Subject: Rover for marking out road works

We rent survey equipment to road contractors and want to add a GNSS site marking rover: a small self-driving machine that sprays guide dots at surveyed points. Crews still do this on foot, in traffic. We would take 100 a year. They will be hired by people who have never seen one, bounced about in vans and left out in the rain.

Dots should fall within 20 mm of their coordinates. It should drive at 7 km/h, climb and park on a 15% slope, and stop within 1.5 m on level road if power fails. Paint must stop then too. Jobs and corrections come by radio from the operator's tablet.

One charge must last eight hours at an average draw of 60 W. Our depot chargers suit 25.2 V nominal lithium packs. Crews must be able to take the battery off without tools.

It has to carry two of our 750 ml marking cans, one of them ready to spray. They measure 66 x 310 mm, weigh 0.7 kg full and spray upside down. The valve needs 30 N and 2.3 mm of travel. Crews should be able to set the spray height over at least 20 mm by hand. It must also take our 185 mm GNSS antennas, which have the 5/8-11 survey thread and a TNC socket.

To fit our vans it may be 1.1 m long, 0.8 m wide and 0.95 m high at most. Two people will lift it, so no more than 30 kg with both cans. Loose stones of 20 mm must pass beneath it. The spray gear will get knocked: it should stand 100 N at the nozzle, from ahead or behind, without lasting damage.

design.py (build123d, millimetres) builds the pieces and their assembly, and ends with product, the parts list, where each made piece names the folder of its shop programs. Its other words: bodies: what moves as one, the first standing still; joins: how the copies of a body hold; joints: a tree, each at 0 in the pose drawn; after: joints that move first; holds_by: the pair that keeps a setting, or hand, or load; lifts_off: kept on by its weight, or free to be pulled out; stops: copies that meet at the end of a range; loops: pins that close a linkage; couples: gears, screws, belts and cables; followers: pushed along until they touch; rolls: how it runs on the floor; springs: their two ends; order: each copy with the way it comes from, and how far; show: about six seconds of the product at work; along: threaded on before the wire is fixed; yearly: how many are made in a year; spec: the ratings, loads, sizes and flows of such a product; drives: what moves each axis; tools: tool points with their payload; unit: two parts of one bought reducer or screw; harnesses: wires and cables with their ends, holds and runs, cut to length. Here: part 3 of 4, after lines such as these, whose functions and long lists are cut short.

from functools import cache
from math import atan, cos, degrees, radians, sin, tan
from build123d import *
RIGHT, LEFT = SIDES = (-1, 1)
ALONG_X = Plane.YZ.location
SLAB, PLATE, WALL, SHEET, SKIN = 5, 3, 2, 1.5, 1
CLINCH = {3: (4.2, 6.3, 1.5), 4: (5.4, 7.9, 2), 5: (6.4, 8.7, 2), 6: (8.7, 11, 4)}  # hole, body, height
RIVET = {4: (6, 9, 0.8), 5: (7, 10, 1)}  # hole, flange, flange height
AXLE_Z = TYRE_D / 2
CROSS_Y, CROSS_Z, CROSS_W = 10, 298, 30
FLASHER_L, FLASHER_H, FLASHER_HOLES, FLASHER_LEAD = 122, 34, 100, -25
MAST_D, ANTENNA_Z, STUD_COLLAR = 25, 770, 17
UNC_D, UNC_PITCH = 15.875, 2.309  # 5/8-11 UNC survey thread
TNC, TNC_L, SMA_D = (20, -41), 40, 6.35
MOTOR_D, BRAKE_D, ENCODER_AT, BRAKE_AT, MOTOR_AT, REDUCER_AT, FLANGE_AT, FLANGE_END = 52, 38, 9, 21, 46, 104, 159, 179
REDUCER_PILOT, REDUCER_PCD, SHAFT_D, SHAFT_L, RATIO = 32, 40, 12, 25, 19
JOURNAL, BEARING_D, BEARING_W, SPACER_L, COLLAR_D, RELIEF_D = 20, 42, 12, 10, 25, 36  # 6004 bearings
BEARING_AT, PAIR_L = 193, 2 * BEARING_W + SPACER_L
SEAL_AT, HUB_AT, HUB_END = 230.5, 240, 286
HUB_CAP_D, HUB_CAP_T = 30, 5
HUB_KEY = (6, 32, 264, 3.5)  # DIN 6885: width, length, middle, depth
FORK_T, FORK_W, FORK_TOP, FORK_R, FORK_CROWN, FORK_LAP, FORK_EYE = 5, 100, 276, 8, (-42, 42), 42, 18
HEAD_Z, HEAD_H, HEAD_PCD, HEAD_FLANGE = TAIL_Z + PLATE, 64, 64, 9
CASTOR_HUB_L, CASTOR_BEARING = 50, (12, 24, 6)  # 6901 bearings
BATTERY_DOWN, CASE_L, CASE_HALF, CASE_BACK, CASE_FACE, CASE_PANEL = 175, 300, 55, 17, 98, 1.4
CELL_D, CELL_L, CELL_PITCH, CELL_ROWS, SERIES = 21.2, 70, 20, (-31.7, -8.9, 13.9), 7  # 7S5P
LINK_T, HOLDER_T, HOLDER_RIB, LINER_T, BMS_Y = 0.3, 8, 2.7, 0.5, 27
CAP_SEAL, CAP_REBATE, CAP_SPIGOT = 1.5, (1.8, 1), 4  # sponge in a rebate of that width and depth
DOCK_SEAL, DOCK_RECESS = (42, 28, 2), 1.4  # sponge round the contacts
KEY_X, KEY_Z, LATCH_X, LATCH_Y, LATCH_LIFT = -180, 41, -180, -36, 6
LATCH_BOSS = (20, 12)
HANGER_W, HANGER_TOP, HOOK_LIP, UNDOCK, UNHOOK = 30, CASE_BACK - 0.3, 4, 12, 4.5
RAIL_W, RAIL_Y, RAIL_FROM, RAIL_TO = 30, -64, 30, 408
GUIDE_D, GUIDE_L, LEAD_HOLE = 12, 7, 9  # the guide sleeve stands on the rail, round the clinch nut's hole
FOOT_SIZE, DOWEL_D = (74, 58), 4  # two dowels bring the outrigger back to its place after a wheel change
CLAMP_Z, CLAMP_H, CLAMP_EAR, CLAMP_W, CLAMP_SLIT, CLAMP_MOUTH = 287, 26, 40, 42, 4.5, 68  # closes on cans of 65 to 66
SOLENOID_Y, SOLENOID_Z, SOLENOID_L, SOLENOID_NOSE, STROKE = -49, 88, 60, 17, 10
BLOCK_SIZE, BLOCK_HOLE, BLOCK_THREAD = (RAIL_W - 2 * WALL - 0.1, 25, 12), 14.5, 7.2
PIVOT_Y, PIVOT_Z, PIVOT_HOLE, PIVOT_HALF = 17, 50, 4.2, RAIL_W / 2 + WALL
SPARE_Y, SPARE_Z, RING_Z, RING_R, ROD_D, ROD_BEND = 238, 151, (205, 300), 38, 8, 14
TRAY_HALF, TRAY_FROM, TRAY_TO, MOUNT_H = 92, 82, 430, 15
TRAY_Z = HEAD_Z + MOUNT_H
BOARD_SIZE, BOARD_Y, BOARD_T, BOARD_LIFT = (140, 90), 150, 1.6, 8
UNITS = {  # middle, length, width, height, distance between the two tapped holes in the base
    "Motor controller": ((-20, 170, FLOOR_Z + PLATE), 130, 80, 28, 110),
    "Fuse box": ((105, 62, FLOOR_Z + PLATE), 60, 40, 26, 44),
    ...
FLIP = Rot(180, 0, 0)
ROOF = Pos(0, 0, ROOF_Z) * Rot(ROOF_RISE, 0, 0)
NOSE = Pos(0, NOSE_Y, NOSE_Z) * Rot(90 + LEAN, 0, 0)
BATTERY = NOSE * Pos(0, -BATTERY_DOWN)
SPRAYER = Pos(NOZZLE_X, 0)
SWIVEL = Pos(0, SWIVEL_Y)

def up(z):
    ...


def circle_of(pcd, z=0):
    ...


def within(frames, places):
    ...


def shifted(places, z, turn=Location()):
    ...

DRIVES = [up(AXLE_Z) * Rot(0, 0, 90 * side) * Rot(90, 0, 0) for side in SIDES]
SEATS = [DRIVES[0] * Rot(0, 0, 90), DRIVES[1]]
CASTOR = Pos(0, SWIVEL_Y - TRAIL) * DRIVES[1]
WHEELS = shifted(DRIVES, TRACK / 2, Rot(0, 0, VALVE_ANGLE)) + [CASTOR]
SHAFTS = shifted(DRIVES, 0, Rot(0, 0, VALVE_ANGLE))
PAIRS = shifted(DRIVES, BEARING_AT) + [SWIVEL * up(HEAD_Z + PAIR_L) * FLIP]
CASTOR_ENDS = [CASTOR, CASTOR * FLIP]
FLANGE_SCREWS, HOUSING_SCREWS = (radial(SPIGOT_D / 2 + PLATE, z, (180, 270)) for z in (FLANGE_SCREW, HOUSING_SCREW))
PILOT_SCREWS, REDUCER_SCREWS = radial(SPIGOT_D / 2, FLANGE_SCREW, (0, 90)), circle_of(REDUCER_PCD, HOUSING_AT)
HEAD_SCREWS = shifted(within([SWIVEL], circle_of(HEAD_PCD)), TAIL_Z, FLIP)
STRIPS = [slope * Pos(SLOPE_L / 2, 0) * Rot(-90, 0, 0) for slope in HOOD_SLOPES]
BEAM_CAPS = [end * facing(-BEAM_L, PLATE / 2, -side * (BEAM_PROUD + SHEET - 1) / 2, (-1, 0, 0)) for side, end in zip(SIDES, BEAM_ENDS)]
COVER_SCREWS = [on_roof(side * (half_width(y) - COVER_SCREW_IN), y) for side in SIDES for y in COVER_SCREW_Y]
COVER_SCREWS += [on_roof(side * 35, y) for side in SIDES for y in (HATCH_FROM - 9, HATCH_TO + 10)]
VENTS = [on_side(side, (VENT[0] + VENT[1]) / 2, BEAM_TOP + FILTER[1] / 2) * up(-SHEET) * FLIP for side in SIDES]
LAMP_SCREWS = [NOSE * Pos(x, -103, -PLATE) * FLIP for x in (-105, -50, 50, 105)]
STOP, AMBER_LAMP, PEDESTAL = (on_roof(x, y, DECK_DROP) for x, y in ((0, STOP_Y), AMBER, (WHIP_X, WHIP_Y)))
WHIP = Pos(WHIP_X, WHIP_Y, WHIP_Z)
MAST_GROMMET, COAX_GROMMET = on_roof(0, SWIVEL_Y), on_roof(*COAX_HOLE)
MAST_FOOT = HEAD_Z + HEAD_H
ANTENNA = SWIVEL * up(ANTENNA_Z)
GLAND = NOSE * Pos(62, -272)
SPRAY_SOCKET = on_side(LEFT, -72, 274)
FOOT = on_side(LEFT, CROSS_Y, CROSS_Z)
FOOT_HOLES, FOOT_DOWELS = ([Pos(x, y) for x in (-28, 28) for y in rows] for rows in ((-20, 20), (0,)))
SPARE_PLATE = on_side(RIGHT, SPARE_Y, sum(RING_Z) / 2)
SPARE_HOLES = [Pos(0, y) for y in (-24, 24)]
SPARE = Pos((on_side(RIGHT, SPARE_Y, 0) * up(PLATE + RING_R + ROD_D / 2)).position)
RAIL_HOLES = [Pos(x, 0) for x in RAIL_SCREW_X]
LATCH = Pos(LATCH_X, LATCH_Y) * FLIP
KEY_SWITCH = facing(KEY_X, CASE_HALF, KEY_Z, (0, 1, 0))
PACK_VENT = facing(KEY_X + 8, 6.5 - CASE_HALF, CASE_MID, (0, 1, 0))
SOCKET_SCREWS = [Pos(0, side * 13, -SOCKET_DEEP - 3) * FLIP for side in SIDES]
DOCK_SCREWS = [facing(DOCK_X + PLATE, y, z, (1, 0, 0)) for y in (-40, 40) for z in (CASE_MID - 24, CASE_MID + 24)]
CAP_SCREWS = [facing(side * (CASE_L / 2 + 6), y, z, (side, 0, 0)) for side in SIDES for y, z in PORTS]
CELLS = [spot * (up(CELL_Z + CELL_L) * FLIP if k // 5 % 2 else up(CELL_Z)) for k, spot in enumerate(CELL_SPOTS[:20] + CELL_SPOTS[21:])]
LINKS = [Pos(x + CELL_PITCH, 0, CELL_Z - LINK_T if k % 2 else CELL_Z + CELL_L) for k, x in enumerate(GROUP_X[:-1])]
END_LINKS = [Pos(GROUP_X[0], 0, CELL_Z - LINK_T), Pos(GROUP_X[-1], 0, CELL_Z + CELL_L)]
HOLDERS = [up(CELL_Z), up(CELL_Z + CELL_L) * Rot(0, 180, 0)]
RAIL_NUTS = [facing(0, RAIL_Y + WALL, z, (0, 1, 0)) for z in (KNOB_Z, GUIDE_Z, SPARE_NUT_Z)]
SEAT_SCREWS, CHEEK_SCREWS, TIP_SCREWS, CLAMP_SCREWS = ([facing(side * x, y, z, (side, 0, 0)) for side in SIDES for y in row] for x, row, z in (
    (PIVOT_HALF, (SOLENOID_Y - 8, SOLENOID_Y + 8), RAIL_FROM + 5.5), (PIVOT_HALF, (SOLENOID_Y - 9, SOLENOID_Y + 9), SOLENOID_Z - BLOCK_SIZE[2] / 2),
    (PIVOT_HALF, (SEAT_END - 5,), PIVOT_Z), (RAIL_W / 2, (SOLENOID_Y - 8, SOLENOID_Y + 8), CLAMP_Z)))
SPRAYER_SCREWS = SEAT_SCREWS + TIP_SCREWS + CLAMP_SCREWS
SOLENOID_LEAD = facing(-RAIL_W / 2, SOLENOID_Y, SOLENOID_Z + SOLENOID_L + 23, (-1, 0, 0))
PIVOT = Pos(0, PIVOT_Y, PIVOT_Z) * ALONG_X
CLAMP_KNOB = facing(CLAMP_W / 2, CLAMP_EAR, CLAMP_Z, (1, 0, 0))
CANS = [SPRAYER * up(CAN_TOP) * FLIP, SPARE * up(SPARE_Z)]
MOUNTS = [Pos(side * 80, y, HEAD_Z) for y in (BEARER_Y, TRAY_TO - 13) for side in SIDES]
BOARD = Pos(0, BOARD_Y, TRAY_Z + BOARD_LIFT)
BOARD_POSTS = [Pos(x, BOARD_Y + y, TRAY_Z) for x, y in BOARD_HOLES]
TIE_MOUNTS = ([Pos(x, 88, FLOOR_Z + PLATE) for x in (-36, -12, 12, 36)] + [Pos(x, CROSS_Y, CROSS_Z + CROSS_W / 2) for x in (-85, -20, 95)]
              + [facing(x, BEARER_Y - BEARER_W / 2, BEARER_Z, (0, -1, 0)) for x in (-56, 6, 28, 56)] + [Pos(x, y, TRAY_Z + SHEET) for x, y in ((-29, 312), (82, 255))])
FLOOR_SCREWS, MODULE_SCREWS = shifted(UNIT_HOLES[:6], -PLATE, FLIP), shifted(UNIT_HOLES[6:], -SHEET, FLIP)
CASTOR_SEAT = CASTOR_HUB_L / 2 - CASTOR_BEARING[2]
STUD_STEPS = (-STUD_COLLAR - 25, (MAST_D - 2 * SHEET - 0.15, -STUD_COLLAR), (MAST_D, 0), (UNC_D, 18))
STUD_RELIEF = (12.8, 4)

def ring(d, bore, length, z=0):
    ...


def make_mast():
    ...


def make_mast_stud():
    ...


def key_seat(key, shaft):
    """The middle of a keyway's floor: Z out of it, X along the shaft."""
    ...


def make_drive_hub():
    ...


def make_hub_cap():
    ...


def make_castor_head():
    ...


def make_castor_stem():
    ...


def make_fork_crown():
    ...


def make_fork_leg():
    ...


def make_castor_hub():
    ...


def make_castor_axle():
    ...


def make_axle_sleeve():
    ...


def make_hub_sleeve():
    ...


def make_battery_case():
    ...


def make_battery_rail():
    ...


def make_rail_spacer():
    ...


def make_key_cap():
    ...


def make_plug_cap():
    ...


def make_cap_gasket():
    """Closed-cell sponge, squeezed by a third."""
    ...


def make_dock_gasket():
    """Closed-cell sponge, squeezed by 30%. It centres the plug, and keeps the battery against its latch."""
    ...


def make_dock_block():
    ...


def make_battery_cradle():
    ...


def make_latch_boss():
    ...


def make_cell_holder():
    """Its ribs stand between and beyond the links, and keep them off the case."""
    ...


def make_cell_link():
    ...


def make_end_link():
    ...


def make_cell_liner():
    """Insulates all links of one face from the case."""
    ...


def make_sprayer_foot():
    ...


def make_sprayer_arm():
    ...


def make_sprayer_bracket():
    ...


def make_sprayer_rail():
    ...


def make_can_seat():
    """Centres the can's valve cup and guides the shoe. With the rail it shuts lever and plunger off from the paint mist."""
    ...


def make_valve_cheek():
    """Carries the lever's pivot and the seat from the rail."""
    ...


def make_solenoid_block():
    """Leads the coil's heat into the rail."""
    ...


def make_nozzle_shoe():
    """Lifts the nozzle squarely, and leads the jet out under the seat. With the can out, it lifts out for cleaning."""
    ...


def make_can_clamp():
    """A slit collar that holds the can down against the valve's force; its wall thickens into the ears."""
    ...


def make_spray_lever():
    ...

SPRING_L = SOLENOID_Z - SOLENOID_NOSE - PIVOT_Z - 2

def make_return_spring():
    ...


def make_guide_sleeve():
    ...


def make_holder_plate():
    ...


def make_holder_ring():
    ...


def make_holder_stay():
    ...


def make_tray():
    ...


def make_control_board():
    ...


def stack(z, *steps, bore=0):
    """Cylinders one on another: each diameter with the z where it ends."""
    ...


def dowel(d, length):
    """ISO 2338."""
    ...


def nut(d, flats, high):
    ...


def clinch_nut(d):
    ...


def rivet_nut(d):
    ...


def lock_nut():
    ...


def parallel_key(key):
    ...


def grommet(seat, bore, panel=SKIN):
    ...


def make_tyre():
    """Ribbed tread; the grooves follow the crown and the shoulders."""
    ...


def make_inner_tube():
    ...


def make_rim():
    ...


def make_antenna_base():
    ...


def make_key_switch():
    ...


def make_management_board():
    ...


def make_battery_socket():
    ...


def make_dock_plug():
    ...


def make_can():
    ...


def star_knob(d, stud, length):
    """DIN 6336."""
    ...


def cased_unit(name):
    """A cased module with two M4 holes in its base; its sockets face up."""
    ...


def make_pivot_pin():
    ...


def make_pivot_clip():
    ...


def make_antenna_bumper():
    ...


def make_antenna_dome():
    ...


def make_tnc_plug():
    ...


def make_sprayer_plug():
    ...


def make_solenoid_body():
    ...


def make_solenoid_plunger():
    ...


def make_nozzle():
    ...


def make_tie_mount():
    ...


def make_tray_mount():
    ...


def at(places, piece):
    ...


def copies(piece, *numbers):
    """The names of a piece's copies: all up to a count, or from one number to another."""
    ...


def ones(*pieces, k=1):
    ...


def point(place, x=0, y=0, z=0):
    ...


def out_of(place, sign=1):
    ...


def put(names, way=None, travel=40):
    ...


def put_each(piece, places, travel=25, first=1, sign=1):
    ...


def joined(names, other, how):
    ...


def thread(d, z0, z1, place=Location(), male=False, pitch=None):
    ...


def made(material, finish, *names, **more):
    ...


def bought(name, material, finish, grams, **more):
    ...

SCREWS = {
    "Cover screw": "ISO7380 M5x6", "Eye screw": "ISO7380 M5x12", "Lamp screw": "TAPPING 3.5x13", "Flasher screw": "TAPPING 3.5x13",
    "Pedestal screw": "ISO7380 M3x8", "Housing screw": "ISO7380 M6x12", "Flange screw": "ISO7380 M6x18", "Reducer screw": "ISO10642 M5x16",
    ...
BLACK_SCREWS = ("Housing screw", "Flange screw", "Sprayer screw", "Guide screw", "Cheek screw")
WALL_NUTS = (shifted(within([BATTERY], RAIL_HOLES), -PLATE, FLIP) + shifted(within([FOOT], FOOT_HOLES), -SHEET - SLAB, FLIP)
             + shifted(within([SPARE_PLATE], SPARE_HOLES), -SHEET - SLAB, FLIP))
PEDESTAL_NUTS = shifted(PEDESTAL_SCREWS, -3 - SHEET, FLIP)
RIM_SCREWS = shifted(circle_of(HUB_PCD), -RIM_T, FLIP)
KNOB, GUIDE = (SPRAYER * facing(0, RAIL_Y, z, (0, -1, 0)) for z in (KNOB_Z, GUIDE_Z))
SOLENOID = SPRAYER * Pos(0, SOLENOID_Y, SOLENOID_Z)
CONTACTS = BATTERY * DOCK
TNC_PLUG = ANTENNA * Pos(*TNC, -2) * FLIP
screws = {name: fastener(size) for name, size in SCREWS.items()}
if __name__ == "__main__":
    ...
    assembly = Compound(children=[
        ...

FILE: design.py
        *at(within(SHAFTS, [key_seat(HUB_KEY, JOURNAL)]), parallel_key(HUB_KEY)),  # Hub key
        *at(WHEELS[:2], make_drive_hub()),  # Drive hub
        *at(shifted(DRIVES, HUB_END), make_hub_cap()),  # Hub cap
        *at(shifted(DRIVES, HUB_END + HUB_CAP_T), screws["Hub screw"]),  # Hub screw
        *at(WHEELS, make_tyre()),  # Tyre
        *at(WHEELS, make_inner_tube()),  # Inner tube
        *at(WHEELS, make_rim()),  # Rim
        *at(within(WHEELS, RIM_SCREWS), screws["Rim screw"]),  # Rim screw
        SWIVEL * up(HEAD_Z) * make_castor_head(),  # Castor head-1
        *at(HEAD_SCREWS, screws["Head screw"]),  # Head screw
        SWIVEL * up(HEAD_Z) * make_castor_stem(),  # Castor stem-1
        SWIVEL * up(FORK_TOP) * make_fork_crown(),  # Fork crown-1
        *at([SWIVEL * Pos(side * (FORK_W + FORK_T) / 2, 0, FORK_TOP) * ALONG_X for side in SIDES], make_fork_leg()),  # Fork leg
        SWIVEL * up(FORK_TOP - FORK_T) * FLIP * screws["Stem screw"],  # Stem screw-1
        CASTOR * make_castor_hub(),  # Castor hub-1
        CASTOR * make_castor_axle(),  # Castor axle-1
        *at(shifted(CASTOR_ENDS, CASTOR_SEAT), ring(15.8, CASTOR_BEARING[0], CASTOR_BEARING[2])),  # Wheel bearing inner
        *at(shifted(CASTOR_ENDS, CASTOR_SEAT), ring(CASTOR_BEARING[1], 16.4, CASTOR_BEARING[2])),  # Wheel bearing outer
        CASTOR * up(-CASTOR_SEAT) * make_hub_sleeve(),  # Hub sleeve-1
        *at(shifted(CASTOR_ENDS, CASTOR_HUB_L / 2), make_axle_sleeve()),  # Axle sleeve
        *at(shifted(CASTOR_ENDS, FORK_W / 2 + FORK_T), screws["Axle screw"]),  # Axle screw
        *at([SWIVEL * up(MAST_FOOT) * FLIP, ANTENNA], make_mast_stud()),  # Mast stud
        SWIVEL * up(MAST_FOOT + STUD_COLLAR) * make_mast(),  # Mast-1
        MAST_GROMMET * grommet(32, MAST_D - 1),  # Mast grommet-1
        COAX_GROMMET * grommet(16, 5),  # Coax grommet-1
        ANTENNA * make_antenna_base(),  # Antenna base-1
        ANTENNA * make_antenna_bumper(),  # Antenna bumper-1
        ANTENNA * make_antenna_dome(),  # Antenna dome-1
        TNC_PLUG * make_tnc_plug(),  # Antenna plug-1
        BATTERY * make_battery_cradle(),  # Battery cradle-1
        BATTERY * make_battery_rail(),  # Battery rail-1
        *at(shifted(within([BATTERY], RAIL_HOLES), PLATE), make_rail_spacer()),  # Rail spacer
        *at(shifted(within([BATTERY], RAIL_HOLES), HANGER_TOP), screws["Rail screw"]),  # Rail screw
        BATTERY * make_dock_block(),  # Dock block-1
        CONTACTS * make_dock_plug(),  # Dock plug-1
        CONTACTS * up(DOCK_RECESS - DOCK_SEAL[2] / 2) * make_dock_gasket(),  # Dock gasket-1
        *at(within([BATTERY], DOCK_SCREWS), screws["Dock screw"]),  # Dock screw
        BATTERY * LATCH * make_latch_boss(),  # Latch boss-1
        BATTERY * LATCH * stack(-PLATE, (10, LATCH_BOSS[1]), (14, 17), bore=6.05),  # Latch body-1
        BATTERY * LATCH * stack(-PLATE - LATCH_LIFT, (6, 17), (13, 23), (20, 29)),  # Latch pin-1
        GLAND * stack(-8, (16, 0), (21, 3.5), (15, 5.5), (21, 20), (17, 25), bore=8.5),  # Gland-1
        GLAND * up(-PLATE) * FLIP * nut(16, 20, 4),  # Gland nut-1
        BATTERY * make_battery_case(),  # Battery case-1
        BATTERY * make_key_cap(),  # Key cap-1
        BATTERY * make_plug_cap(),  # Plug cap-1
        *at(within([BATTERY], CAP_SCREWS), screws["Cap screw"]),  # Cap screw
        *at([BATTERY * ALONG_X * up(side * ((CASE_L - CAP_SEAL) / 2 + CAP_REBATE[1])) for side in SIDES], make_cap_gasket()),  # Cap gasket
        BATTERY * PACK_VENT * stack(0, (10, 0.3)),  # Pack vent-1
        *at(within([BATTERY], HOLDERS), make_cell_holder()),  # Cell holder
        *at(within([BATTERY], CELLS), stack(0, (CELL_D, CELL_L - 1.2), (6.6, CELL_L))),  # Cell
        *at(within([BATTERY], LINKS), make_cell_link()),  # Cell link
        *at(within([BATTERY], END_LINKS), make_end_link()),  # End link
        *at(within([BATTERY], shifted(HOLDERS, -HOLDER_RIB)), make_cell_liner()),  # Cell liner
        BATTERY * make_management_board(),  # Management board-1
        CONTACTS * make_battery_socket(),  # Battery socket-1
        *at(within([CONTACTS], SOCKET_SCREWS), screws["Socket screw"]),  # Socket screw
        BATTERY * KEY_SWITCH * make_key_switch(),  # Key switch-1
        BATTERY * KEY_SWITCH * up(-5) * FLIP * ring(20, 16, 3),  # Key switch nut-1
        FOOT * make_sprayer_foot(),  # Sprayer foot-1
        *at(shifted(within([FOOT], FOOT_DOWELS), -SHEET - SLAB), dowel(DOWEL_D, 12)),  # Foot dowel
        *at(shifted(within([FOOT], FOOT_HOLES), SLAB), screws["Foot screw"]),  # Foot screw
        Pos(0, CROSS_Y, CROSS_Z) * make_sprayer_arm(),  # Sprayer arm-1
        Location() * make_sprayer_bracket(),  # Sprayer bracket-1
        SPRAYER * make_sprayer_rail(),  # Sprayer rail-1
        *at(within([SPRAYER], RAIL_NUTS), clinch_nut(6)),  # Rail nut
        SPRAYER * SOLENOID_LEAD * grommet(LEAD_HOLE, 4.6, WALL),  # Lead grommet-1
        KNOB * up(SLAB) * star_knob(32, 6, 12),  # Height knob-1
        GUIDE * make_guide_sleeve(),  # Guide sleeve-1
        GUIDE * up(GUIDE_L) * screws["Guide screw"],  # Guide screw-1
        SPRAYER * make_can_seat(),  # Can seat-1
        *at(shifted([SPRAYER * ALONG_X], -PIVOT_HALF) + shifted([SPRAYER * ALONG_X], RAIL_W / 2), make_valve_cheek()),  # Valve cheek
        *at(within([SPRAYER], CHEEK_SCREWS), screws["Cheek screw"]),  # Cheek screw
        SPRAYER * make_solenoid_block(),  # Solenoid block-1
        SPRAYER * make_nozzle_shoe(),  # Nozzle shoe-1
        SPRAYER * make_can_clamp(),  # Can clamp-1
        *at(within([SPRAYER], SPRAYER_SCREWS), screws["Sprayer screw"]),  # Sprayer screw
        SPRAYER * CLAMP_KNOB * star_knob(25, 5, 45),  # Clamp knob-1
        SPRAYER * CLAMP_KNOB * up(3 - CLAMP_W) * FLIP * nut(5, 8, 4.7),  # Clamp nut-1
        SOLENOID * make_solenoid_body(),  # Solenoid body-1
        SOLENOID * make_solenoid_plunger(),  # Solenoid plunger-1
        SOLENOID * up(-BLOCK_SIZE[2]) * FLIP * nut(14, 18, 4),  # Solenoid nut-1
        SOLENOID * up(-SOLENOID_NOSE - SPRING_L) * make_return_spring(),  # Return spring-1
        SOLENOID * up(-SOLENOID_NOSE - SPRING_L - 0.5) * ring(16, 10.1, 0.5),  # Spring washer-1
        SPRAYER * make_spray_lever(),  # Spray lever-1
        SPRAYER * PIVOT * make_pivot_pin(),  # Pivot pin-1

        SPRAYER * PIVOT * up(-PIVOT_HALF - 0.7) * make_pivot_clip(),  # Pivot clip-1
        SPRAYER * Pos(-12, SOLENOID_Y, PIVOT_Z) * ALONG_X * dowel(3, 24),  # Plunger pin-1
        SPRAY_SOCKET * stack(-14, (16, 0), (19, 3), (12, 13)),  # Sprayer socket-1
        SPRAY_SOCKET * up(-SHEET) * FLIP * nut(16, 19, 3),  # Sprayer socket nut-1
        SPRAY_SOCKET * up(4) * make_sprayer_plug(),  # Sprayer plug-1
        *at(CANS, make_can()),  # Can
        *at(CANS, make_nozzle()),  # Nozzle
        SPARE_PLATE * make_holder_plate(),  # Holder plate-1
        *at(shifted(within([SPARE_PLATE], SPARE_HOLES), PLATE), screws["Holder screw"]),  # Holder screw
        *at([SPARE * up(z) for z in RING_Z], make_holder_ring()),  # Holder ring
        SPARE * make_holder_stay(),  # Holder stay-1
        *at(TIE_MOUNTS, make_tie_mount()),  # Tie mount
        *at(shifted(MOUNTS[:2], -RIVET[4][2]), rivet_nut(4)),  # Bearer nut
        *at(MOUNTS, make_tray_mount()),  # Tray mount
        *at(shifted(MOUNTS[2:], -PLATE, FLIP), lock_nut()),  # Mount nut
        up(TRAY_Z) * make_tray(),  # Tray-1
        *at(shifted(MOUNTS, MOUNT_H + SHEET), screws["Mount screw"]),  # Mount screw
        *at(BOARD_POSTS, ring(CLINCH[3][0], 3, BOARD_LIFT)),  # Board post
        BOARD * make_control_board(),  # Control board-1
        *at(shifted(BOARD_POSTS, BOARD_LIFT + BOARD_T), screws["Board screw"]),  # Board screw
        Pos(UNITS["Motor controller"][0]) * cased_unit("Motor controller"),  # Motor controller-1
        Pos(UNITS["Fuse box"][0]) * cased_unit("Fuse box"),  # Fuse box-1
        Pos(UNITS["Contactor"][0]) * cased_unit("Contactor"),  # Contactor-1
        Pos(UNITS["Inertial unit"][0]) * cased_unit("Inertial unit"),  # Inertial unit-1
        Pos(UNITS["Computer"][0]) * cased_unit("Computer"),  # Computer-1
        Pos(UNITS["Modem"][0]) * cased_unit("Modem"),  # Modem-1
        Pos(UNITS["RTK receiver"][0]) * cased_unit("RTK receiver"),  # RTK receiver-1
        *at(FLOOR_SCREWS + MODULE_SCREWS, screws["Unit screw"]),  # Unit screw
    ])

# ---------------------------------------------------------------- product

AL_SHEET, AL_BAR, AL_TUBE, STAINLESS = "aluminium 5052-H32", "aluminium 6061-T6", "aluminium 6063-T6", "stainless steel 304"
SLATE, BLACK, OLIVE, BRIGHT, DYED, PLASTIC = "#2b343d paint", "#15171a paint", "#6f7243 paint", "aluminium", "#1c1d20 anodised", "black plastic"
GEARMOTOR = "brushless motor 24 V 90 W 3000 rpm with Hall sensors, 500-line encoder, spring-applied brake 0.2 N m and planetary gearbox 52 mm 19:1"
TYRE = "wheel 3.00-4, 260 x 85: ribbed pneumatic tyre and inner tube on a spot-welded steel rim"
GNSS = "multi-band GNSS antenna 185 mm, 5/8-11 mount, TNC socket"
FLASH = "four-LED warning flasher 24 V 4 W, surface mount"
SONAR = "ultrasonic ranger M22, 5 V, analogue output, IP67"
STOP_BUTTON = "emergency stop button 16 mm, 24 mm head, twist release, 2 NC, 5 A"
PILOT_LAMP = "amber LED signal lamp 12 mm, 24 V 0.5 W"
BULKHEAD = "SMA bulkhead socket with pigtail"
MAIN_SWITCH = "battery key switch 16 mm, 48 V 25 A, IP65 with panel seal"
PULL = "tubular pull solenoid 25 x 60, captive plunger, 6.4 ohm, 9 W continuous, 85 C thermal cut-out; pulls 18 N at 10 mm with 2.5 A, holds 25 N with 0.9 A"
PLUNGER = "index plunger M10x1, pin 6, stroke 6, spring-loaded"
M12_SOCKET = "M12 panel socket, 4 pins, M16 mount"
PAINT = "marking paint can 750 ml, 66 x 310, with inverted valve"
UP, DOWN, FORE, AFT, TO_LEFT, TO_RIGHT = [0, 0, 1], [0, 0, -1], [0, -1, 0], [0, 1, 0], [1, 0, 0], [-1, 0, 0]
SLOPE_UP = [round(v, 6) for v in Plane(NOSE).y_dir]
WHEEL_RPM, PULL_N = 3000 / RATIO, 18

PIECES = {
    **made(AL_SHEET, SLATE, "Belly", "Right side", "Left side", "Deck", "Tail wall", "Fork crown", "Fork leg", "Sprayer foot", "Sprayer bracket", "Battery cradle"),
    **made(AL_SHEET, SLATE, "Beam cap", "Foot backing", "Holder rib", "Valve cheek"), **made(AL_BAR, SLATE, "Latch boss"),
    **made(AL_TUBE, SLATE, "Tail beam", "Tail bar", "Cross tube", "Tray bearer", "Hood top", "Hood slope", "Hood leg", "Sprayer arm", "Sprayer rail"),
    **made(AL_TUBE, BLACK, "Drive tube", "Handle"), **made(AL_SHEET, BLACK, "Tube end", "Saddle"), **made(AL_BAR, BLACK, "Handle eye"),
    **made(AL_BAR, DYED, "Bearing housing"),
    **made(AL_SHEET, OLIVE, "Cover"), **made(AL_SHEET, BRIGHT, "Tray"),
    **made(AL_TUBE, BRIGHT, "Mast", "Battery case", "Battery rail"),
    **made(AL_BAR, BRIGHT, "Motor flange", "Bearing spacer", "Outer spacer", "Drive hub", "Hub cap", "Castor hub", "Hub sleeve", "Axle sleeve", "Rail spacer", "Solenoid block"),
    **made(AL_BAR, BRIGHT, "Castor head", threads=[thread(UNC_D, PAIR_L + 6, HEAD_H, pitch=UNC_PITCH)]),
    **made(AL_BAR, DYED, "Mast stud", threads=[thread(UNC_D, STUD_RELIEF[1], STUD_STEPS[-1][1], male=True, pitch=UNC_PITCH)]),
    **made("steel C45", "zinc steel", "Stub axle", "Castor stem", "Castor axle"),
    **made(STAINLESS, "stainless steel", "Spray lever", "Holder plate", "Holder ring", "Holder stay", "Return spring", "Guide sleeve"),
    **made("steel DC01", "nickel", "Cell link", "End link"),
    **made("PA12", PLASTIC, "Lamp housing", "Whip pedestal", "Cable bush", "Key cap", "Plug cap", "Dock block", "Cell holder", "Can seat", "Can clamp"),
    **made("foam", "black rubber", "Cover gasket", "Saddle gasket", "Top seal", "Slope seal", "Leg seal", "Vent filter", "Cap gasket", "Dock gasket"),
    **made("PET", "#e6ecf4 plastic", "Reflector", "Cell liner"), **made("acetal (POM)", PLASTIC, "Nozzle shoe"), **made("FR4", "green plastic", "Control board"),
    **{name: {"bought": size, "finish": "blackened steel" if name in BLACK_SCREWS else "stainless steel"} for name, size in SCREWS.items()},
    "Wall nut": {"bought": "CLINCH M5"}, "Pedestal nut": {"bought": "CLINCH M3"}, "Rail nut": {"bought": "CLINCH M6"},
    "Cover post": {"bought": "STANDOFF M5x5"}, "Board post": {"bought": "STANDOFF M3x8"}, "Clamp nut": {"bought": "ISO4032 M5"},
    "Bearing inner": {"bought": "BEARING 6004"}, "Bearing outer": {"bought": "BEARING 6004"},
    "Wheel bearing inner": {"bought": "BEARING 6901"}, "Wheel bearing outer": {"bought": "BEARING 6901"},
    "Mount nut": {"bought": "ISO10511 M4"},
    **{name: bought(f"blind rivet nut M{d}, flat head", STAINLESS, "stainless steel", 2, threads=[thread(d, RIVET[d][2], RIVET[d][2] - 10)]) for name, d in (("Bearer nut", 4), ("Saddle nut", 5))},
    "Plunger pin": {"bought": "ISO2338 3x24", "finish": "stainless steel"}, "Foot dowel": {"bought": "ISO2338 4x12", "finish": "stainless steel"},
    "Handle plug": bought("ribbed end plug for 18 mm round tube", "LDPE", PLASTIC, 1),
    "Lead grommet": bought("rubber grommet for a 9 mm hole, 2 mm panel", "rubber EPDM", "black rubber", 1),
    "Pivot pin": bought("clevis pin 4 x 37 with head and groove", STAINLESS, "stainless steel", 4),
    "Pivot clip": bought("retaining washer DIN 6799 3.2", "spring steel", "stainless steel", 0.1, flexible=True),
    "Cell": bought("lithium-ion cell 21700, 3.6 V 5 Ah, steel can", "nickel-plated steel", "#3f8f6a plastic", 70),
    "Gland": bought("cable gland M16x1.5 for 5 to 10 mm, IP68", "PA6", PLASTIC, 8, threads=[thread(16, 0, -8, male=True, pitch=1.5)]),
    "Gland nut": bought("gland lock nut M16x1.5", "PA6", PLASTIC, 1, threads=[thread(16, 0, 4, pitch=1.5)]),
    "Mast grommet": bought("rubber grommet for a 32 mm hole, 1 mm panel", "rubber EPDM", "black rubber", 3),
    "Coax grommet": bought("rubber grommet for a 16 mm hole, 16 x 5, 1 mm panel", "rubber EPDM", "black rubber", 1),
    "Shaft circlip": bought("shaft circlip DIN 471 20 x 1.2", "spring steel", "blackened steel", 2, flexible=True),
    "Bore circlip": bought("bore circlip DIN 472 42 x 1.75", "spring steel", "blackened steel", 6, flexible=True),
    "Shaft seal": bought("rotary shaft seal 25 x 42 x 7, type A", "rubber NBR", "black rubber", 10),
    "Hub key": bought("parallel key DIN 6885 A 6 x 6 x 32", "steel C45", "steel", 9),
    "Spring washer": bought("shim ring DIN 988 10 x 16 x 0.5", STAINLESS, "stainless steel", 0.5),
    "Motor housing": bought(GEARMOTOR, "aluminium", "black paint", 110), "Motor stator": bought(GEARMOTOR, "copper and steel", "copper", 290),
    "Motor rotor": bought(GEARMOTOR, "steel", "steel", 160), "Encoder": bought(GEARMOTOR, "PBT-GF30", PLASTIC, 20),
    "Reducer housing": bought(GEARMOTOR, "steel", "steel", 330, threads=[thread(5, 0, -10, p) for p in circle_of(REDUCER_PCD, FLANGE_AT)]),
    "Reducer carrier": bought(GEARMOTOR, "steel", "steel", 270),
    "Brake body": bought(GEARMOTOR, "steel", "zinc steel", 120), "Brake disc": bought(GEARMOTOR, "steel", "blackened steel", 10),
    "Tyre": bought(TYRE, "rubber", "black rubber", 620), "Inner tube": bought(TYRE, "butyl rubber", "black rubber", 150),
    "Rim": bought(TYRE, "steel DC01", "zinc steel", 400),
    "Antenna base": bought(GNSS, "aluminium", "#d4d6d8 paint", 340, threads=[thread(UNC_D, 0, 22, pitch=UNC_PITCH), thread(11, -10, -2, Pos(TNC), True, 0.907)]),
    "Antenna bumper": bought(GNSS, "ASA", PLASTIC, 60), "Antenna dome": bought(GNSS, "ASA", "#e4e9f0 plastic", 100),
    "Antenna plug": bought("TNC cable plug, 50 ohm", "brass", "nickel", 16, threads=[thread(11, 0, 8, pitch=0.907)]),
    "Flasher body": bought(FLASH, "PC", PLASTIC, 45), "Flasher lens": bought(FLASH, "PC", "#b4b4b8 plastic", 15),
    "Ranger": bought(SONAR, "PBT-GF30", PLASTIC, 28, threads=[thread(22, 0, -16, male=True, pitch=1.5)]),
    "Ranger nut": bought(SONAR, "PA6", PLASTIC, 2, threads=[thread(22, 0, 4, pitch=1.5)]),
    "Stop body": bought(STOP_BUTTON, "PA6", PLASTIC, 10, threads=[thread(16, 0, -10, male=True, pitch=1)]),
    "Stop head": bought(STOP_BUTTON, "PA6", "#e0301e plastic", 5), "Stop nut": bought(STOP_BUTTON, "PA6", "grey plastic", 1, threads=[thread(16, 0, 4, pitch=1)]),
    "Amber lamp": bought(PILOT_LAMP, "PC", "#d98a12 plastic", 6, threads=[thread(12, 0, -12, male=True, pitch=1)]),
    "Amber lamp nut": bought(PILOT_LAMP, "brass", "nickel", 2, threads=[thread(12, 0, 3, pitch=1)]),
    "Whip socket": bought(BULKHEAD, "brass", "brass", 5, threads=[thread(SMA_D, -3, 9, male=True, pitch=0.706)]),
    "Whip socket nut": bought(BULKHEAD, "brass", "nickel", 1, threads=[thread(SMA_D, 0, 3, pitch=0.706)]),
    "Whip": bought("whip antenna 225 mm, 2.4 GHz, SMA", "coated steel", PLASTIC, 35, threads=[thread(SMA_D, 3, 10, pitch=0.706)]),
    "Dock plug": bought("battery dock plug, 2 pins, 30 A, with moulded lead", "PA6 and brass", PLASTIC, 30),
    "Battery socket": bought("battery socket, 2 poles, 30 A", "PA6 and brass", PLASTIC, 14),
    "Management board": bought("7S lithium-ion protection board 15 A, lacquered, common port, with 15 A fuse, short-circuit cut-out, balancing and thermistor", "FR4", "green plastic", 80),
    "Pack vent": bought("self-adhesive membrane vent 10 mm, IP67", "PET", "white plastic", 0.1),
    "Key switch": bought(MAIN_SWITCH, "zinc", "chrome", 35, threads=[thread(16, 0, -14, male=True, pitch=1)]),
    "Key switch nut": bought(MAIN_SWITCH, "brass", "nickel", 3, threads=[thread(16, 0, 3, pitch=1)]),
    "Latch body": bought(PLUNGER, STAINLESS, "stainless steel", 14, threads=[thread(10, LATCH_BOSS[1], -PLATE, male=True, pitch=1)]),
    "Latch pin": bought(PLUNGER, STAINLESS, PLASTIC, 9),
    "Height knob": bought("star knob 32, M6x12 stud, DIN 6336", "PA6-GF30", PLASTIC, 15, threads=[thread(6, 0, -12, male=True)]),
    "Clamp knob": bought("star knob 25, M5x45 stud, DIN 6336", "PA6-GF30", PLASTIC, 12, threads=[thread(5, 0, -45, male=True)]),
    "Solenoid body": bought(PULL, "steel", "zinc steel", 175, threads=[thread(14, 0, -SOLENOID_NOSE, male=True, pitch=1)]),
    "Solenoid plunger": bought(PULL, "steel", "nickel", 42), "Solenoid nut": bought(PULL, "steel", "zinc steel", 4, threads=[thread(14, 0, 4, pitch=1)]),
    "Sprayer socket": bought(M12_SOCKET, "brass", "nickel", 18, threads=[thread(16, 0, -10, male=True, pitch=1.5), thread(12, 4, 13, male=True, pitch=1)]),
    "Sprayer socket nut": bought(M12_SOCKET, "brass", "nickel", 3, threads=[thread(16, 0, 3, pitch=1.5)]),
    "Sprayer plug": bought("M12 cable plug, 4 pins, IP67", "PA6", PLASTIC, 14, threads=[thread(12, 0, 9, pitch=1)]),
    "Can": bought(PAINT, "tinplate", "#d8dadc paint", 698), "Nozzle": bought(PAINT, "PP", "white plastic", 2),
    "Tie mount": bought("self-adhesive cable tie mount 19 x 19", "PA6", "white plastic", 1),
    "Tray mount": bought("rubber buffer mount 15 x 15 M4, stud 10 mm and tapped hole", "rubber NR", "black rubber", 6,
                         threads=[thread(4, 0, -10, male=True), thread(4, MOUNT_H, MOUNT_H - 5)]),
    **{name: bought(kind, material, finish, grams, threads=[thread(4, 0, 8, Pos(side * UNITS[name][4] / 2, 0)) for side in SIDES]) for name, kind, material, finish, grams in (
        ("Motor controller", "dual brushless motor controller 24 V, 2 x 15 A, CAN, Hall and encoder inputs, current limit for each direction", "aluminium", "black paint", 320),
        ("Fuse box", "blade fuse box with minus bus, self-resetting blade breakers 10 A and 3 A, 32 V", "PA6", PLASTIC, 55),
        ("Contactor", "DC contactor 40 A, coil 24 V 1.8 W", "PA6", "grey plastic", 70),
        ("Inertial unit", "cased nine-axis inertial unit 3.3 V, I2C", "aluminium", "#c8641e paint", 25),
        ("Computer", "cased single-board computer 5 V 4 W", "aluminium", BRIGHT, 150),
        ("Modem", "long-range Bluetooth radio modem, class 1, 5 V 1 W, USB, SMA", "aluminium", "#2a4f8a paint", 70),
        ("RTK receiver", "multi-band RTK GNSS receiver 5 V 1 W", "aluminium", "grey paint", 90))}}


def wheel_parts(k):
    return ones("Tyre", "Inner tube", "Rim", k=k) + copies("Rim screw", 4 * k - 3, 4 * k)


def spindle_parts(k):
    return ones("Bearing spacer", "Shaft circlip", k=k) + copies("Bearing inner", 2 * k - 1, 2 * k)


def drive_wheel_parts(k):
    return wheel_parts(k) + spindle_parts(k) + ones("Reducer carrier", "Stub axle", "Hub key", "Drive hub", "Hub cap", "Hub screw", k=k)


def wheel_group(k, hub):
    inward = out_of(WHEELS[k - 1], -1)
    return {"group": f"wheel {k}", "steps": [put(hub), put(ones("Tyre", "Inner tube", "Rim", k=k), inward, 100),
                                             put(copies("Rim screw", 4 * k - 3, 4 * k), inward, 60)]}


def bearing_steps(k):
    way = out_of(PAIRS[k - 1], -1)
    return [put(ones("Bearing inner", "Bearing outer", k=2 * k), way, 70), put(ones("Bearing spacer", "Outer spacer", k=k), way, 60),
            put(ones("Bearing inner", "Bearing outer", k=2 * k - 1), way, 50), put(f"Shaft circlip-{k}", way, 40)]


def drive_steps(k):
    drive, inward, keyway = SEATS[k - 1], out_of(DRIVES[k - 1], -1), SHAFTS[k - 1] * key_seat(HUB_KEY, JOURNAL)
    return [
        {"group": f"gearmotor {k}", "steps": [
            put(ones("Motor housing", "Motor stator", "Motor rotor", "Brake body", "Brake disc", "Encoder", "Reducer housing", "Reducer carrier", k=k)),
            put(f"Motor flange-{k}", drive), put(copies("Reducer screw", 4 * k - 3, 4 * k), drive)]},
        {"group": f"drive {k}", "steps": [
            put(f"Stub axle-{k}"), *bearing_steps(k), put(f"Bearing housing-{k}", inward, 90), put(f"Bore circlip-{k}", drive, 70), put(f"Shaft seal-{k}", drive, 70),
            put(f"Hub key-{k}", keyway), put(f"@gearmotor {k}", inward), *put_each("Pilot screw", within([drive], PILOT_SCREWS), 15, 2 * k - 1)]},
        put(f"@drive {k}", drive, 200), *put_each("Flange screw", within([drive], FLANGE_SCREWS), 20, 2 * k - 1),
        *put_each("Housing screw", within([drive], HOUSING_SCREWS), 15, 2 * k - 1)]


def moved(way, travel):
    return [travel * v for v in way]


HOOD = ["Hood leg-1", "Hood slope-1", "Hood top-1", "Hood slope-2", "Hood leg-2"]
ORDER = [
    put("Belly-1"), *put_each("Wall nut", WALL_NUTS[:4]), put("Drive tube-1", DOWN), *put_each("Tube end", DRIVES),
    *put_each("Tail beam", [SPARE_PLATE, FOOT]), put("Tail bar-1", UP, 60),
    {"group": "right side", "steps": [put("Holder rib-1"), put(copies("Wall nut", 9, 10), WALL_NUTS[8]), put("Right side-1", SPARE_PLATE)]},
    put("@right side", SPARE_PLATE), put("Left side-1", FOOT), *put_each("Beam cap", BEAM_CAPS),
    {"group": "cross tube", "steps": [put("Foot backing-1"), put(copies("Wall nut", 5, 8), WALL_NUTS[4]), put("Cross tube-1", TO_RIGHT)]},
    put("@cross tube", UP, 150), put("Tray bearer-1", UP, 150), put("Tail wall-1", UP, 150),
    {"group": "deck", "steps": [put("Deck-1"), *put_each("Pedestal nut", PEDESTAL_NUTS, 60)]}, put("@deck", UP),
    {"group": "hood", "steps": [put("Hood top-1"), put(copies("Hood slope", 2), NOSE, 50), put(copies("Hood leg", 2), NOSE, 50)]}, put("@hood", NOSE),
    *[{"put": [f"Cover post-{k}"], "path": [moved(out_of(post), -10), moved(TO_RIGHT, post.position.X), moved(FORE, post.position.Y / 2), moved(UP, 100)]} for k, post in enumerate(COVER_SCREWS, 1)],
    *put_each("Reflector", STRIPS), {"put": ["Cable bush-1", *copies("Tie mount", 4)], "path": [moved(UP, 20), moved(AFT, 42), moved(UP, 280)]},
    *[{"put": [f"Vent filter-{k}"], "path": [moved(out_of(vent), 45), moved(UP, 150)]} for k, vent in enumerate(VENTS, 1)],
    put(copies("Tie mount", 5, 7), UP, 150), {"put": copies("Tie mount", 8, 11), "path": [moved(FORE, 20), moved(UP, 200)]},
    *drive_steps(1), *drive_steps(2),
    {"group": "swivel", "steps": [put("Castor stem-1"), *bearing_steps(3), put("Castor head-1", UP, 60)]},
    {"put": ["@swivel"], "path": [[0, 0, 15], [0, -80, 0], [0, 0, 200]]}, put(copies("Head screw", 4), DOWN),
    {"group": "fork", "steps": [put("Fork crown-1"), put(copies("Fork leg", 2), DOWN)]}, put("@fork", DOWN), put("Stem screw-1", DOWN),
    wheel_group(3, "Castor hub-1"),
    {"group": "castor wheel", "steps": [
        put("@wheel 3"), put(ones("Wheel bearing inner", "Wheel bearing outer"), TO_LEFT, 60), put("Hub sleeve-1", TO_RIGHT, 80),
        put(ones("Wheel bearing inner", "Wheel bearing outer", k=2), TO_RIGHT, 60), put("Castor axle-1", TO_LEFT, 110), *put_each("Axle sleeve", CASTOR_ENDS, 40)]},
    put("@castor wheel", FORE, 20), *put_each("Axle screw", CASTOR_ENDS),
    {"group": "handle", "steps": [put("Handle-1"), put("Handle eye-1", TO_RIGHT), put("Handle eye-2", TO_LEFT)]},
    put("@handle", AFT), put(copies("Eye screw", 2), DOWN), put("Handle plug-1", TO_RIGHT), put("Handle plug-2", TO_LEFT),
    put(ones("Stop body", "Stop head"), STOP), put("Stop nut-1", out_of(STOP, -1), 30), put("Amber lamp-1", AMBER_LAMP), put("Amber lamp nut-1", out_of(AMBER_LAMP, -1), 16),
    {"group": "lamps", "steps": [
        put("Lamp housing-1"), put("Top seal-1", UP), put(copies("Slope seal", 2), UP), put("Leg seal-1", TO_RIGHT), put("Leg seal-2", TO_LEFT),
        put(ones("Flasher body", "Flasher lens"), FORE), put(copies("Flasher screw", 2), FORE),
        put("Ranger-1", FORE), {"put": ["Ranger nut-1"], "path": [[0, 16, 0], [0, 0, 12], [0, 30, 18], [0, 50, 0]]}]},
    put("@lamps", NOSE, 60), put(copies("Lamp screw", 4), LAMP_SCREWS[0], 20),
    {"group": "pedestal", "steps": [put("Whip pedestal-1"), put("Whip socket-1", DOWN), put("Whip socket nut-1", UP)]},
    put("@pedestal", UP), put(copies("Pedestal screw", 2), PEDESTAL), put("Whip-1", UP),
    put("Gland-1", GLAND), put("Gland nut-1", out_of(GLAND, -1), 15), put("Sprayer socket-1", SPRAY_SOCKET),
    {"put": ["Sprayer socket nut-1"], "path": [moved(out_of(SPRAY_SOCKET), -60), moved(UP, 200)]},
    {"group": "dock", "steps": [put("Dock block-1"), put("Dock plug-1", TO_LEFT), put("Dock gasket-1", TO_RIGHT)]},
    {"group": "cradle", "steps": [put("Battery cradle-1"), put("Latch boss-1", BATTERY * LATCH)]},
    put("@cradle", NOSE), put(copies("Rail spacer", 4), NOSE, 100), put("Battery rail-1", NOSE, 100), put(copies("Rail screw", 4), NOSE), put("@dock", NOSE, 100), put(copies("Dock screw", 4), TO_LEFT),
    {"put": ones("Motor controller", "Fuse box", "Contactor"), "path": [moved(UP, 40), moved(TO_RIGHT, 16), moved(FORE, 8), moved(UP, 260)]},
    put(copies("Unit screw", 6), DOWN),
    put(copies("Saddle nut", 2), DOWN), put("Saddle gasket-1", DOWN), put("Saddle-1", DOWN, 70), put(copies("Saddle screw", 2), DOWN),
    put(copies("Bearer nut", 2), UP), put(copies("Tray mount", 4), UP), put(copies("Mount nut", 2), DOWN, 12),
    {"group": "tray", "steps": [put("Tray-1"), put(copies("Board post", 6), DOWN), put("Control board-1", UP), put(copies("Board screw", 6), UP),
                                put(ones("Inertial unit", "Computer", "Modem", "RTK receiver") + copies("Tie mount", 12, 13), UP), put(copies("Unit screw", 7, 14), DOWN)]},
    put("@tray", UP, 180), put(copies("Mount screw", 4), UP),
    {"group": "spare holder", "steps": [put("Holder plate-1"), put(copies("Holder ring", 2), SPARE_PLATE), put("Holder stay-1", AFT)]},
    put("@spare holder", SPARE_PLATE), put(copies("Holder screw", 2), SPARE_PLATE),
    *[step for k, drive in enumerate(DRIVES, 1) for step in (wheel_group(k, f"Drive hub-{k}"), put(f"@wheel {k}", drive, 90), put(f"Hub cap-{k}", drive), put(f"Hub screw-{k}", drive))],
    {"group": "outrigger", "steps": [put("Sprayer arm-1"), put("Sprayer foot-1", TO_RIGHT), put("Sprayer bracket-1", TO_LEFT)]},
    put(copies("Foot dowel", 2), FOOT), put("@outrigger", FOOT), put(copies("Foot screw", 4), FOOT, 20),
    put("Cover gasket-1", UP), {"group": "cover", "steps": [put("Cover-1"), put(ones("Mast grommet", "Coax grommet"), ROOF)]},
    put("@cover", UP, 250), *put_each("Cover screw", COVER_SCREWS),
    {"group": "mast", "steps": [put("Mast-1"), put("Mast stud-1", DOWN), put("Mast stud-2", UP)]}, put("@mast", UP, 140),
    put(ones("Antenna base", "Antenna bumper", "Antenna dome"), UP), put("Antenna plug-1", DOWN),
    {"group": "solenoid", "steps": [
        put("Solenoid block-1"), put(ones("Solenoid body", "Solenoid plunger"), UP, 60), put("Solenoid nut-1", DOWN), put("Return spring-1", DOWN), put("Spring washer-1", DOWN),
        put("Spray lever-1", DOWN), put("Plunger pin-1", TO_LEFT)]},
    {"group": "sprayer", "steps": [
        put("Sprayer rail-1"), put(copies("Rail nut", 3), AFT), put("Lead grommet-1", TO_RIGHT), put("@solenoid", AFT), put("Can seat-1", AFT, 90), put("Can clamp-1", AFT),
        put("Valve cheek-1", TO_RIGHT), put("Valve cheek-2", TO_LEFT), put("Pivot pin-1", TO_LEFT), put("Pivot clip-1", UP, 8),
        *put_each("Cheek screw", CHEEK_SCREWS), *put_each("Sprayer screw", SPRAYER_SCREWS), put("Nozzle shoe-1", UP, 380),
        put("Clamp nut-1", TO_RIGHT), put("Clamp knob-1", TO_LEFT)]},
    put("@sprayer", AFT), put("Guide sleeve-1", FORE), put("Guide screw-1", FORE), put("Height knob-1", FORE), put("Sprayer plug-1", SPRAY_SOCKET, 20),
    {"group": "cell pack", "steps": [
        put("Cell holder-1"), put(copies("Cell", len(CELLS)), NOSE, 20), put("Cell holder-2", NOSE),
        put(["Cell link-1", "Cell link-3", "Cell link-5", "End link-2"], NOSE), put(["Cell link-2", "Cell link-4", "Cell link-6", "End link-1"], out_of(NOSE, -1)),
        {"put": ["Management board-1"], "path": [moved(SLOPE_UP, 5), moved(out_of(NOSE), 80)]}, put("Cell liner-1", out_of(NOSE, -1)), put("Cell liner-2", NOSE)]},
    {"group": "key cap", "steps": [put("Key cap-1"), put("Pack vent-1", BATTERY * PACK_VENT, 30),
                                   put("Key switch-1", BATTERY * KEY_SWITCH), put("Key switch nut-1", out_of(BATTERY * KEY_SWITCH, -1), 30), put("Cap gasket-1", TO_LEFT)]},
    {"group": "plug cap", "steps": [put("Plug cap-1"), put("Battery socket-1", TO_RIGHT), put(copies("Socket screw", 2), TO_RIGHT), put("Cap gasket-2", TO_RIGHT)]},
    {"group": "battery", "steps": [put("Battery case-1"), put("@cell pack", TO_RIGHT, 310), put("@key cap", TO_RIGHT), put("@plug cap", TO_LEFT),
                                   put(copies("Cap screw", 4), TO_RIGHT, 70), put(copies("Cap screw", 5, 8), TO_LEFT)]},
    {"put": ["@battery"], "path": [moved(TO_RIGHT, UNDOCK - 0.5), moved(SLOPE_UP, UNHOOK), moved(out_of(NOSE), 130)]}, put(ones("Latch body", "Latch pin"), BATTERY * LATCH, 15),
    put(ones("Can", "Nozzle"), UP, 370), put(ones("Can", "Nozzle", k=2), UP, 180)]

JOINS = [
    # The chassis, fork, outrigger, handle and spare holder are TIG-welded; the cell links are spot-welded.
    # The hull is stitch-welded in a jig, 25 mm in every 100, and its seams are closed with sealer after coating
    *joined(ones("Drive tube", "Tail bar", "Right side", "Left side") + copies("Tail beam", 2), "Belly-1", "weld"), *joined(copies("Tube end", 2), "Drive tube-1", "weld"),
    *[join for k, side in enumerate(ones("Right side", "Left side"), 1)
      for join in joined(ones("Cross tube", "Tray bearer", "Tail wall", "Deck") + ones("Tail beam", "Hood leg", k=k), side, "weld")],
    *joined(copies("Tail beam", 2), "Tail bar-1", "weld"), *joined(["Tail wall-1", *copies("Hood slope", 2)], "Deck-1", "weld"), *[[a, b, "weld"] for a, b in zip(HOOD, HOOD[1:])],
    *joined(copies("Handle eye", 2), "Handle-1", "weld"), *joined(copies("Fork leg", 2), "Fork crown-1", "weld"), *joined(ones("Sprayer foot", "Sprayer bracket"), "Sprayer arm-1", "weld"),
    *joined(ones("Cross tube", "Left side"), "Foot backing-1", "weld"), *joined(ones("Belly", "Right side"), "Holder rib-1", "weld"), ["Latch boss-1", "Battery cradle-1", "weld"],
    *[[f"Beam cap-{k}", f"Tail beam-{k}", "weld"] for k in (1, 2)],
    *joined(copies("Holder ring", 2), "Holder plate-1", "weld"), *joined(copies("Holder ring", 2), "Holder stay-1", "weld"),
    *[join for k in range(1, SERIES) for join in joined(copies("Cell", 5 * k - 4, 5 * k + 5), f"Cell link-{k}", "weld")],
    *joined(copies("Cell", 5), "End link-1", "weld"), *joined(copies("Cell", len(CELLS) - 4, len(CELLS)), "End link-2", "weld"),
    *joined(copies("Cell link", 6) + copies("End link", 2), "Management board-1", "solder"),
    *joined(copies("Cell holder", 2), "Management board-1", "glue"), *[[f"Cell liner-{k}", f"Cell holder-{k}", "glue"] for k in (1, 2)],
    ["Battery socket-1", "Plug cap-1", "glue"],  # bedded in sealant and held by its screws
    ["Pack vent-1", "Key cap-1", "glue"], ["Dock gasket-1", "Dock block-1", "glue"], ["Cap gasket-1", "Key cap-1", "glue"], ["Cap gasket-2", "Plug cap-1", "glue"],
    # Rivet nuts are upset behind the wall
    *joined(copies("Saddle nut", 2), "Drive tube-1", "crimp"), *joined(copies("Bearer nut", 2), "Tray bearer-1", "crimp"),
    # Clinch nuts and posts hold by the sheet that flows into their undercut and knurl
    *joined(copies("Wall nut", 4), "Belly-1", "press"), *joined(copies("Wall nut", 5, 8), "Foot backing-1", "press"), *joined(copies("Wall nut", 9, 10), "Holder rib-1", "press"),
    *joined(copies("Cover post", len(COVER_SCREWS)) + copies("Pedestal nut", 2), "Deck-1", "press"), *joined(copies("Board post", 6), "Tray-1", "press"),
    *joined(copies("Rail nut", 3), "Sprayer rail-1", "press"),
    ["Plunger pin-1", "Solenoid plunger-1", "press"], *joined(copies("Foot dowel", 2), "Foot backing-1", "press"),
    # The plugs' ribs are some tenths larger before they go in
    *joined(copies("Handle plug", 2), "Handle-1", "press"),
    ["Whip pedestal-1", "Deck-1", "glue"],  # bedded in sealant and held by its screws
    ["Saddle gasket-1", "Drive tube-1", "glue"], *joined(["Top seal-1"] + copies("Slope seal", 2) + copies("Leg seal", 2), "Lamp housing-1", "glue"),
    ["Vent filter-1", "Right side-1", "glue"], ["Vent filter-2", "Left side-1", "glue"],
    ["Cover gasket-1", "Deck-1", "glue"], ["Cable bush-1", "Belly-1", "glue"], *joined(copies("Mast stud", 2), "Mast-1", "glue"), ["Can clamp-1", "Can-1", "clamp"],
    *[join for k, shaft in enumerate(("Stub axle-1", "Stub axle-2", "Castor stem-1"), 1) for join in joined(copies("Bearing inner", 2 * k - 1, 2 * k), shaft, "press")],
    *[join for k in (1, 2) for join in ([f"Reflector-{k}", f"Hood slope-{k}", "glue"], [f"Shaft seal-{k}", f"Bearing housing-{k}", "press"], [f"Wheel bearing outer-{k}", "Castor hub-1", "press"])],
    *joined(copies("Tie mount", 4), "Belly-1", "glue"), *joined(copies("Tie mount", 5, 7), "Cross tube-1", "glue"),
    *joined(copies("Tie mount", 8, 11), "Tray bearer-1", "glue"), *joined(copies("Tie mount", 12, 13), "Tray-1", "glue"), ["Can-2", "Holder stay-1", "rests"]]

# Rails
#   Battery, 25.2 V 25 Ah, 12 A, 15 A fuse and cut-out ahead of 16 A wire: protection board, key switch, dock, fuse box. It is charged off the robot, through the same socket.
#   Motion, 25.2 V, 9.4 A, 10 A breaker: contactor, motor controller (set to draw 10 A at most), both motors.
#   Logic, 25.2 V, 2 A, 3 A breaker: control board J1; flasher and amber lamp on its low-side drivers (J2). Both breakers reset with the cover on.
#   SAFE, 25.2 V, 1.3 A, behind the stop button's first contact: contactor coil (J3), both brakes (J10, 5 W each) and spray solenoid (J4).
#   5 V, 2 A, from the board's converter: computer (J7), which feeds receiver and modem, and ranger (J2).
#   3.3 V, 0.1 A, from the board's regulator: microcontroller, CAN (J5) and inertial unit (J6).
# Hall sensors and encoders go to the motor controller; the stop button's second contact goes to the microcontroller.
# Stop button, key, a tripped pack or a lost link drop the brakes. Once lifted, they are held at half their voltage.
# The solenoid's driver holds its current whatever the charge and the coil's heat: 2.5 A for 50 ms, then 0.9 A (5 W) for as long as a line lasts.
# The operator's tablet sends jobs, commands and RTK corrections through whip and modem.

def end(on, by, at, out=UP, **more):
    return {"on": on, "by": by, "at": at, "out": out, "row": AFT if abs(out[0]) > 0.9 else TO_LEFT, **more}


def socket(unit, by, x, y, out=UP, **more):
    """On a cased unit's lid, or in its front or rear face."""
    middle, _, _, high, _ = UNITS[unit]
    return end(f"{unit}-1", by, point(Pos(middle), x, y, high if out == UP else 9), out, **more)


def header(ref):
    return {"board": "Control board-1", "ref": ref, "keyed": "label"}


def tie(k, bundle):
    """A cable tie through a mount's bridge."""
    mount = TIE_MOUNTS[k - 1]
    return {"tie": f"Tie mount-{k}", "at": point(mount, z=5.5 + bundle / 2), "along": out_of(mount * Rot(-90, 0, 0))}


def link(name, after, a, b, way, wires=(), cable=None, cover=None, **holds):
    """A harness between two ends; wires are (net, size and colour, amps), pin to like pin."""
    run = ["a", *way, "b"]
    return {"name": name, "after": after, "ends": {"a": a, "b": b}, "holds": holds, "runs": [{"via": run, "cover": cover} if cover else run],
            "wires": [[net, f"a.{k}", f"b.{k}", size, amps] for k, (net, size, amps) in enumerate(wires, 1)],
            "cables": [{**cable, "from": "a", "to": "b"}] if cable else []}


def cores(*named):
    return [[net, str(k), str(k), colour, amps] for k, (net, colour, amps) in enumerate(named, 1)]


def motor_links(k, side, hand):
    phase_tie, sensor_tie = (1, 2) if side == RIGHT else (4, 3)
    phase_x, sensor_x = (TIE_MOUNTS[j - 1].position.X for j in (phase_tie, sensor_tie))
    middle, inward = UNITS["Motor controller"][0][0], [-side, 0, 0]
    signals = zip(("+5V", "GND", "HALL_U", "HALL_V", "HALL_W", "ENC_A", "ENC_B", "ENC_Z"), ("red", "blue", "white", "brown", "green", "yellow", "grey", "pink"))
    return [
        link(f"{hand} phases", "Motor controller-1", end(f"Motor housing-{k}", "lead", [side * MOTOR_AT, 22.5, AXLE_Z + 4], inward, row=UP, pitch=2.6),
             socket("Motor controller", "MR30 3", phase_x - middle, -40, FORE, keyed="lead length"),
             [145, [side * 24, 18, 148], [side * 21, 16, 175], [side * 28, 45, 187], "t", 34], [(p, f"AWG18 {c} silicone", 4.7) for p, c in zip("UVW", ("yellow", "green", "blue"))],
             t=tie(phase_tie, 5)),
        link(f"{hand} feedback", "Motor controller-1", end(f"Encoder-{k}", "lead", [side * 14, 6, AXLE_Z + 12.7], [0, 0.3, 0.95]),
             socket("Motor controller", "Micro-Fit 2x4", sensor_x - middle, -40, FORE, keyed="lead length"), [118, [side * 13, 15, 170], [side * 12, 45, 187], "t", 35],
             cable={"kind": "8x0.08 cable", "d": 4.2, "cores": cores(*[(net, colour, 0.05) for net, colour in signals])},
             t=tie(sensor_tie, 4))]


def in_battery(x, y, z):
    return point(BATTERY, x, y, z)


PLUS, MINUS = ("AWG14 red silicone", 12), ("AWG14 black silicone", 12)
INLINE = {"by": "JST SM 2", "at": [FLASHER_LEAD, -130, 352], "row": TO_LEFT}
HARNESSES = [
    link("Pack plus", "@cell pack", end("Management board-1", "solder", in_battery(-100, BMS_Y + 1.6, 62), SLOPE_UP),
         end("Key switch-1", "solder", in_battery(KEY_X + 7.5, 32, KEY_Z + 3), TO_LEFT), [115, in_battery(-125, 44, 66)], [("PACK", *PLUS)]),
    link("Switched plus", "Management board-1", end("Key switch-1", "solder", in_battery(KEY_X + 7.5, 32, KEY_Z - 3), TO_LEFT),
         end("Battery socket-1", "solder", point(CONTACTS, 8, 0, -14), TO_RIGHT), [160, in_battery(-110, 42, 44), "g", 112, "h", 148, in_battery(115, 41, 42), in_battery(144, 30, 50)], [("BAT+", *PLUS)],
         **{hold: {"by": "glue", "on": "Management board-1", "at": in_battery(side * 55, BMS_Y + 8, 42), "along": TO_LEFT} for hold, side in zip("gh", SIDES)}),
    link("Pack minus", "@cell pack", end("Management board-1", "solder", in_battery(100, BMS_Y + 1.6, 68), SLOPE_UP),
         end("Battery socket-1", "solder", point(CONTACTS, -8, 0, -14), TO_RIGHT), [110, in_battery(125, 44, 68), in_battery(146, 22, 70)], [("GND", *MINUS)]),
    link("Battery lead", "Fuse box-1", end("Dock plug-1", "lead", point(CONTACTS, -CASE_HALF - 6, 0, 14), moved(SLOPE_UP, -1)), socket("Fuse box", "XT60 2", 0, -13, fitted_in_place=True),
         [205, [168, -86, 148], [122, -88, 138], [78, -84, 150], "g", 165, [76, 8, 238], [100, 42, 238]],
         cable={"kind": "2x2.5 flex cable", "d": 8.4, "cores": cores(("BAT+", "red", 12), ("GND", "black", 12))}, g={"by": "Gland-1", "at": point(GLAND, z=12), "along": out_of(GLAND)}),
    link("Contactor feed", "Contactor-1", socket("Fuse box", "spade 6.3", -8, 13), socket("Contactor", "spade 6.3", 10, -8), [115, [103, 112, 238]], [("FUSED", *PLUS)]),
    link("Motion plus", "Contactor-1", socket("Contactor", "spade 6.3", -12, 8), socket("Motor controller", "spade 6.3", 48, 28), [105, [58, 183, 238]], [("MOTION", *PLUS)]),
    link("Motion minus", "Contactor-1", socket("Fuse box", "spade 6.3", -22, 13), socket("Motor controller", "spade 6.3", 56, -28), [120, [60, 108, 232]], [("GND", *MINUS)]),
    link("Logic supply", "@tray", socket("Fuse box", "spade 6.3", 16, 13, pitch=11, after="Fuse box-1"), header("J1"), [125, [110, 68, 240], [70, 70, 244], "t", 105, [50, 84, 330]],
         [("+24V", "AWG22 red", 2), ("GND", "AWG22 black", 2)], t=tie(11, 3)),
    link("Contactor coil", "@tray", socket("Contactor", "spade 4.8", 10, 9, pitch=9, after="Contactor-1"), header("J3"), [175, [90, 140, 252], [40, 90, 245], "t", 100, [26, 84, 330]],
         [("SAFE", "AWG24 orange", 0.1), ("COIL", "AWG24 blue", 0.1)], t=tie(10, 3)),
    link("CAN", "@tray", socket("Motor controller", "JST XH 3", 20, -28, after="Motor controller-1"), header("J5"), [110, [3, 110, 232], "t", 100, [8, 84, 330]],
         [("CANH", "AWG24 yellow", 0.05), ("CANL", "AWG24 green", 0.05), ("GND", "AWG24 black", 0.05)], cover="twisted", t=tie(9, 3)),
    link("Inertial", "@tray", socket("Inertial unit", "JST XH 4", 8, 0), header("J6"), [90, [80, 295, 335], "t", 110, [62, 210, 342]],
         [("+3V3", "AWG26 red", 0.02), ("SDA", "AWG26 blue", 0.01), ("SCL", "AWG26 yellow", 0.01), ("GND", "AWG26 black", 0.02)], cover="sleeve", t=tie(13, 3)),
    link("Spray output", "@tray", header("J4"), end("Sprayer socket-1", "lead", point(SPRAY_SOCKET, z=-14), out_of(SPRAY_SOCKET, -1), pitch=3),
         [165, [60, 92, 362], [90, 50, 345], "t", 135, [100, -50, 298]], [("SAFE", "AWG22 orange", 1.2), ("SPRAY", "AWG22 violet", 1.2)], t=tie(7, 3)),
    link("Computer", "@tray", header("J7"), socket("Computer", "JST XH 4", -9, -24, keyed="label"), [90, [16, 215, 352]],
         [("+5V", "AWG22 red", 1.4), ("TX>RX", "AWG26 white", 0.01), ("RX>TX", "AWG26 green", 0.01), ("GND", "AWG22 black", 1.4)]),
    link("Time pulse", "@tray", header("J8"), socket("RTK receiver", "JST GH 2", -29, -20), [150, [-28, 215, 340], [-29, 270, 322], "t", 65, [-29, 342, 332]],
         [("PPS", "AWG26 white", 0.01), ("GND", "AWG26 black", 0.01)], t=tie(12, 2)),

    link("Receiver", "@tray", socket("Computer", "JST GH 4", 20, 24, keyed="label"), socket("RTK receiver", "JST GH 4", 30, -20, keyed="label"), [100, [38, 322, 350]],
         [("+5V", "AWG26 red", 0.2), ("TX>RX", "AWG26 white", 0.01), ("RX>TX", "AWG26 green", 0.01), ("GND", "AWG26 black", 0.2)]),
    link("Modem", "@tray", socket("Computer", "USB-A", -10, 24), socket("Modem", "USB-C", 0, 24), [140, [-22, 289, 392]], cable={"kind": "USB cable", "d": 3.5, "amps": 0.4}),
    link("Whip coax", "@tray", end("Whip socket-1", "lead", point(WHIP, z=-14), DOWN), socket("Modem", "SMA", -8, -25), [205, [-55, -125, 362], "t", 265, [-84, 120, 335], [-72, 215, 362]],
         cable={"kind": "coax RG316", "d": 2.5}, t=tie(5, 2.5)),
    # The antenna's plug is a TNC, the threaded form of a BNC
    link("GNSS coax", "@tray", socket("RTK receiver", "SMA", -36, 28, AFT), end("Antenna base-1", "BNC", point(TNC_PLUG, z=TNC_L), DOWN, drawn="Antenna plug-1", fitted_in_place=True),
         [185, [-38, 475, 335], "g", 300, [-39, 488, 499], [-34, 487, 544], [-19, 485, 587], [-1, 480, 635], [15, 474, 690]], cable={"kind": "coax RG58", "d": 5},
         g={"by": "Coax grommet-1", "at": point(COAX_GROMMET), "along": out_of(COAX_GROMMET), "after": "@cover"}),
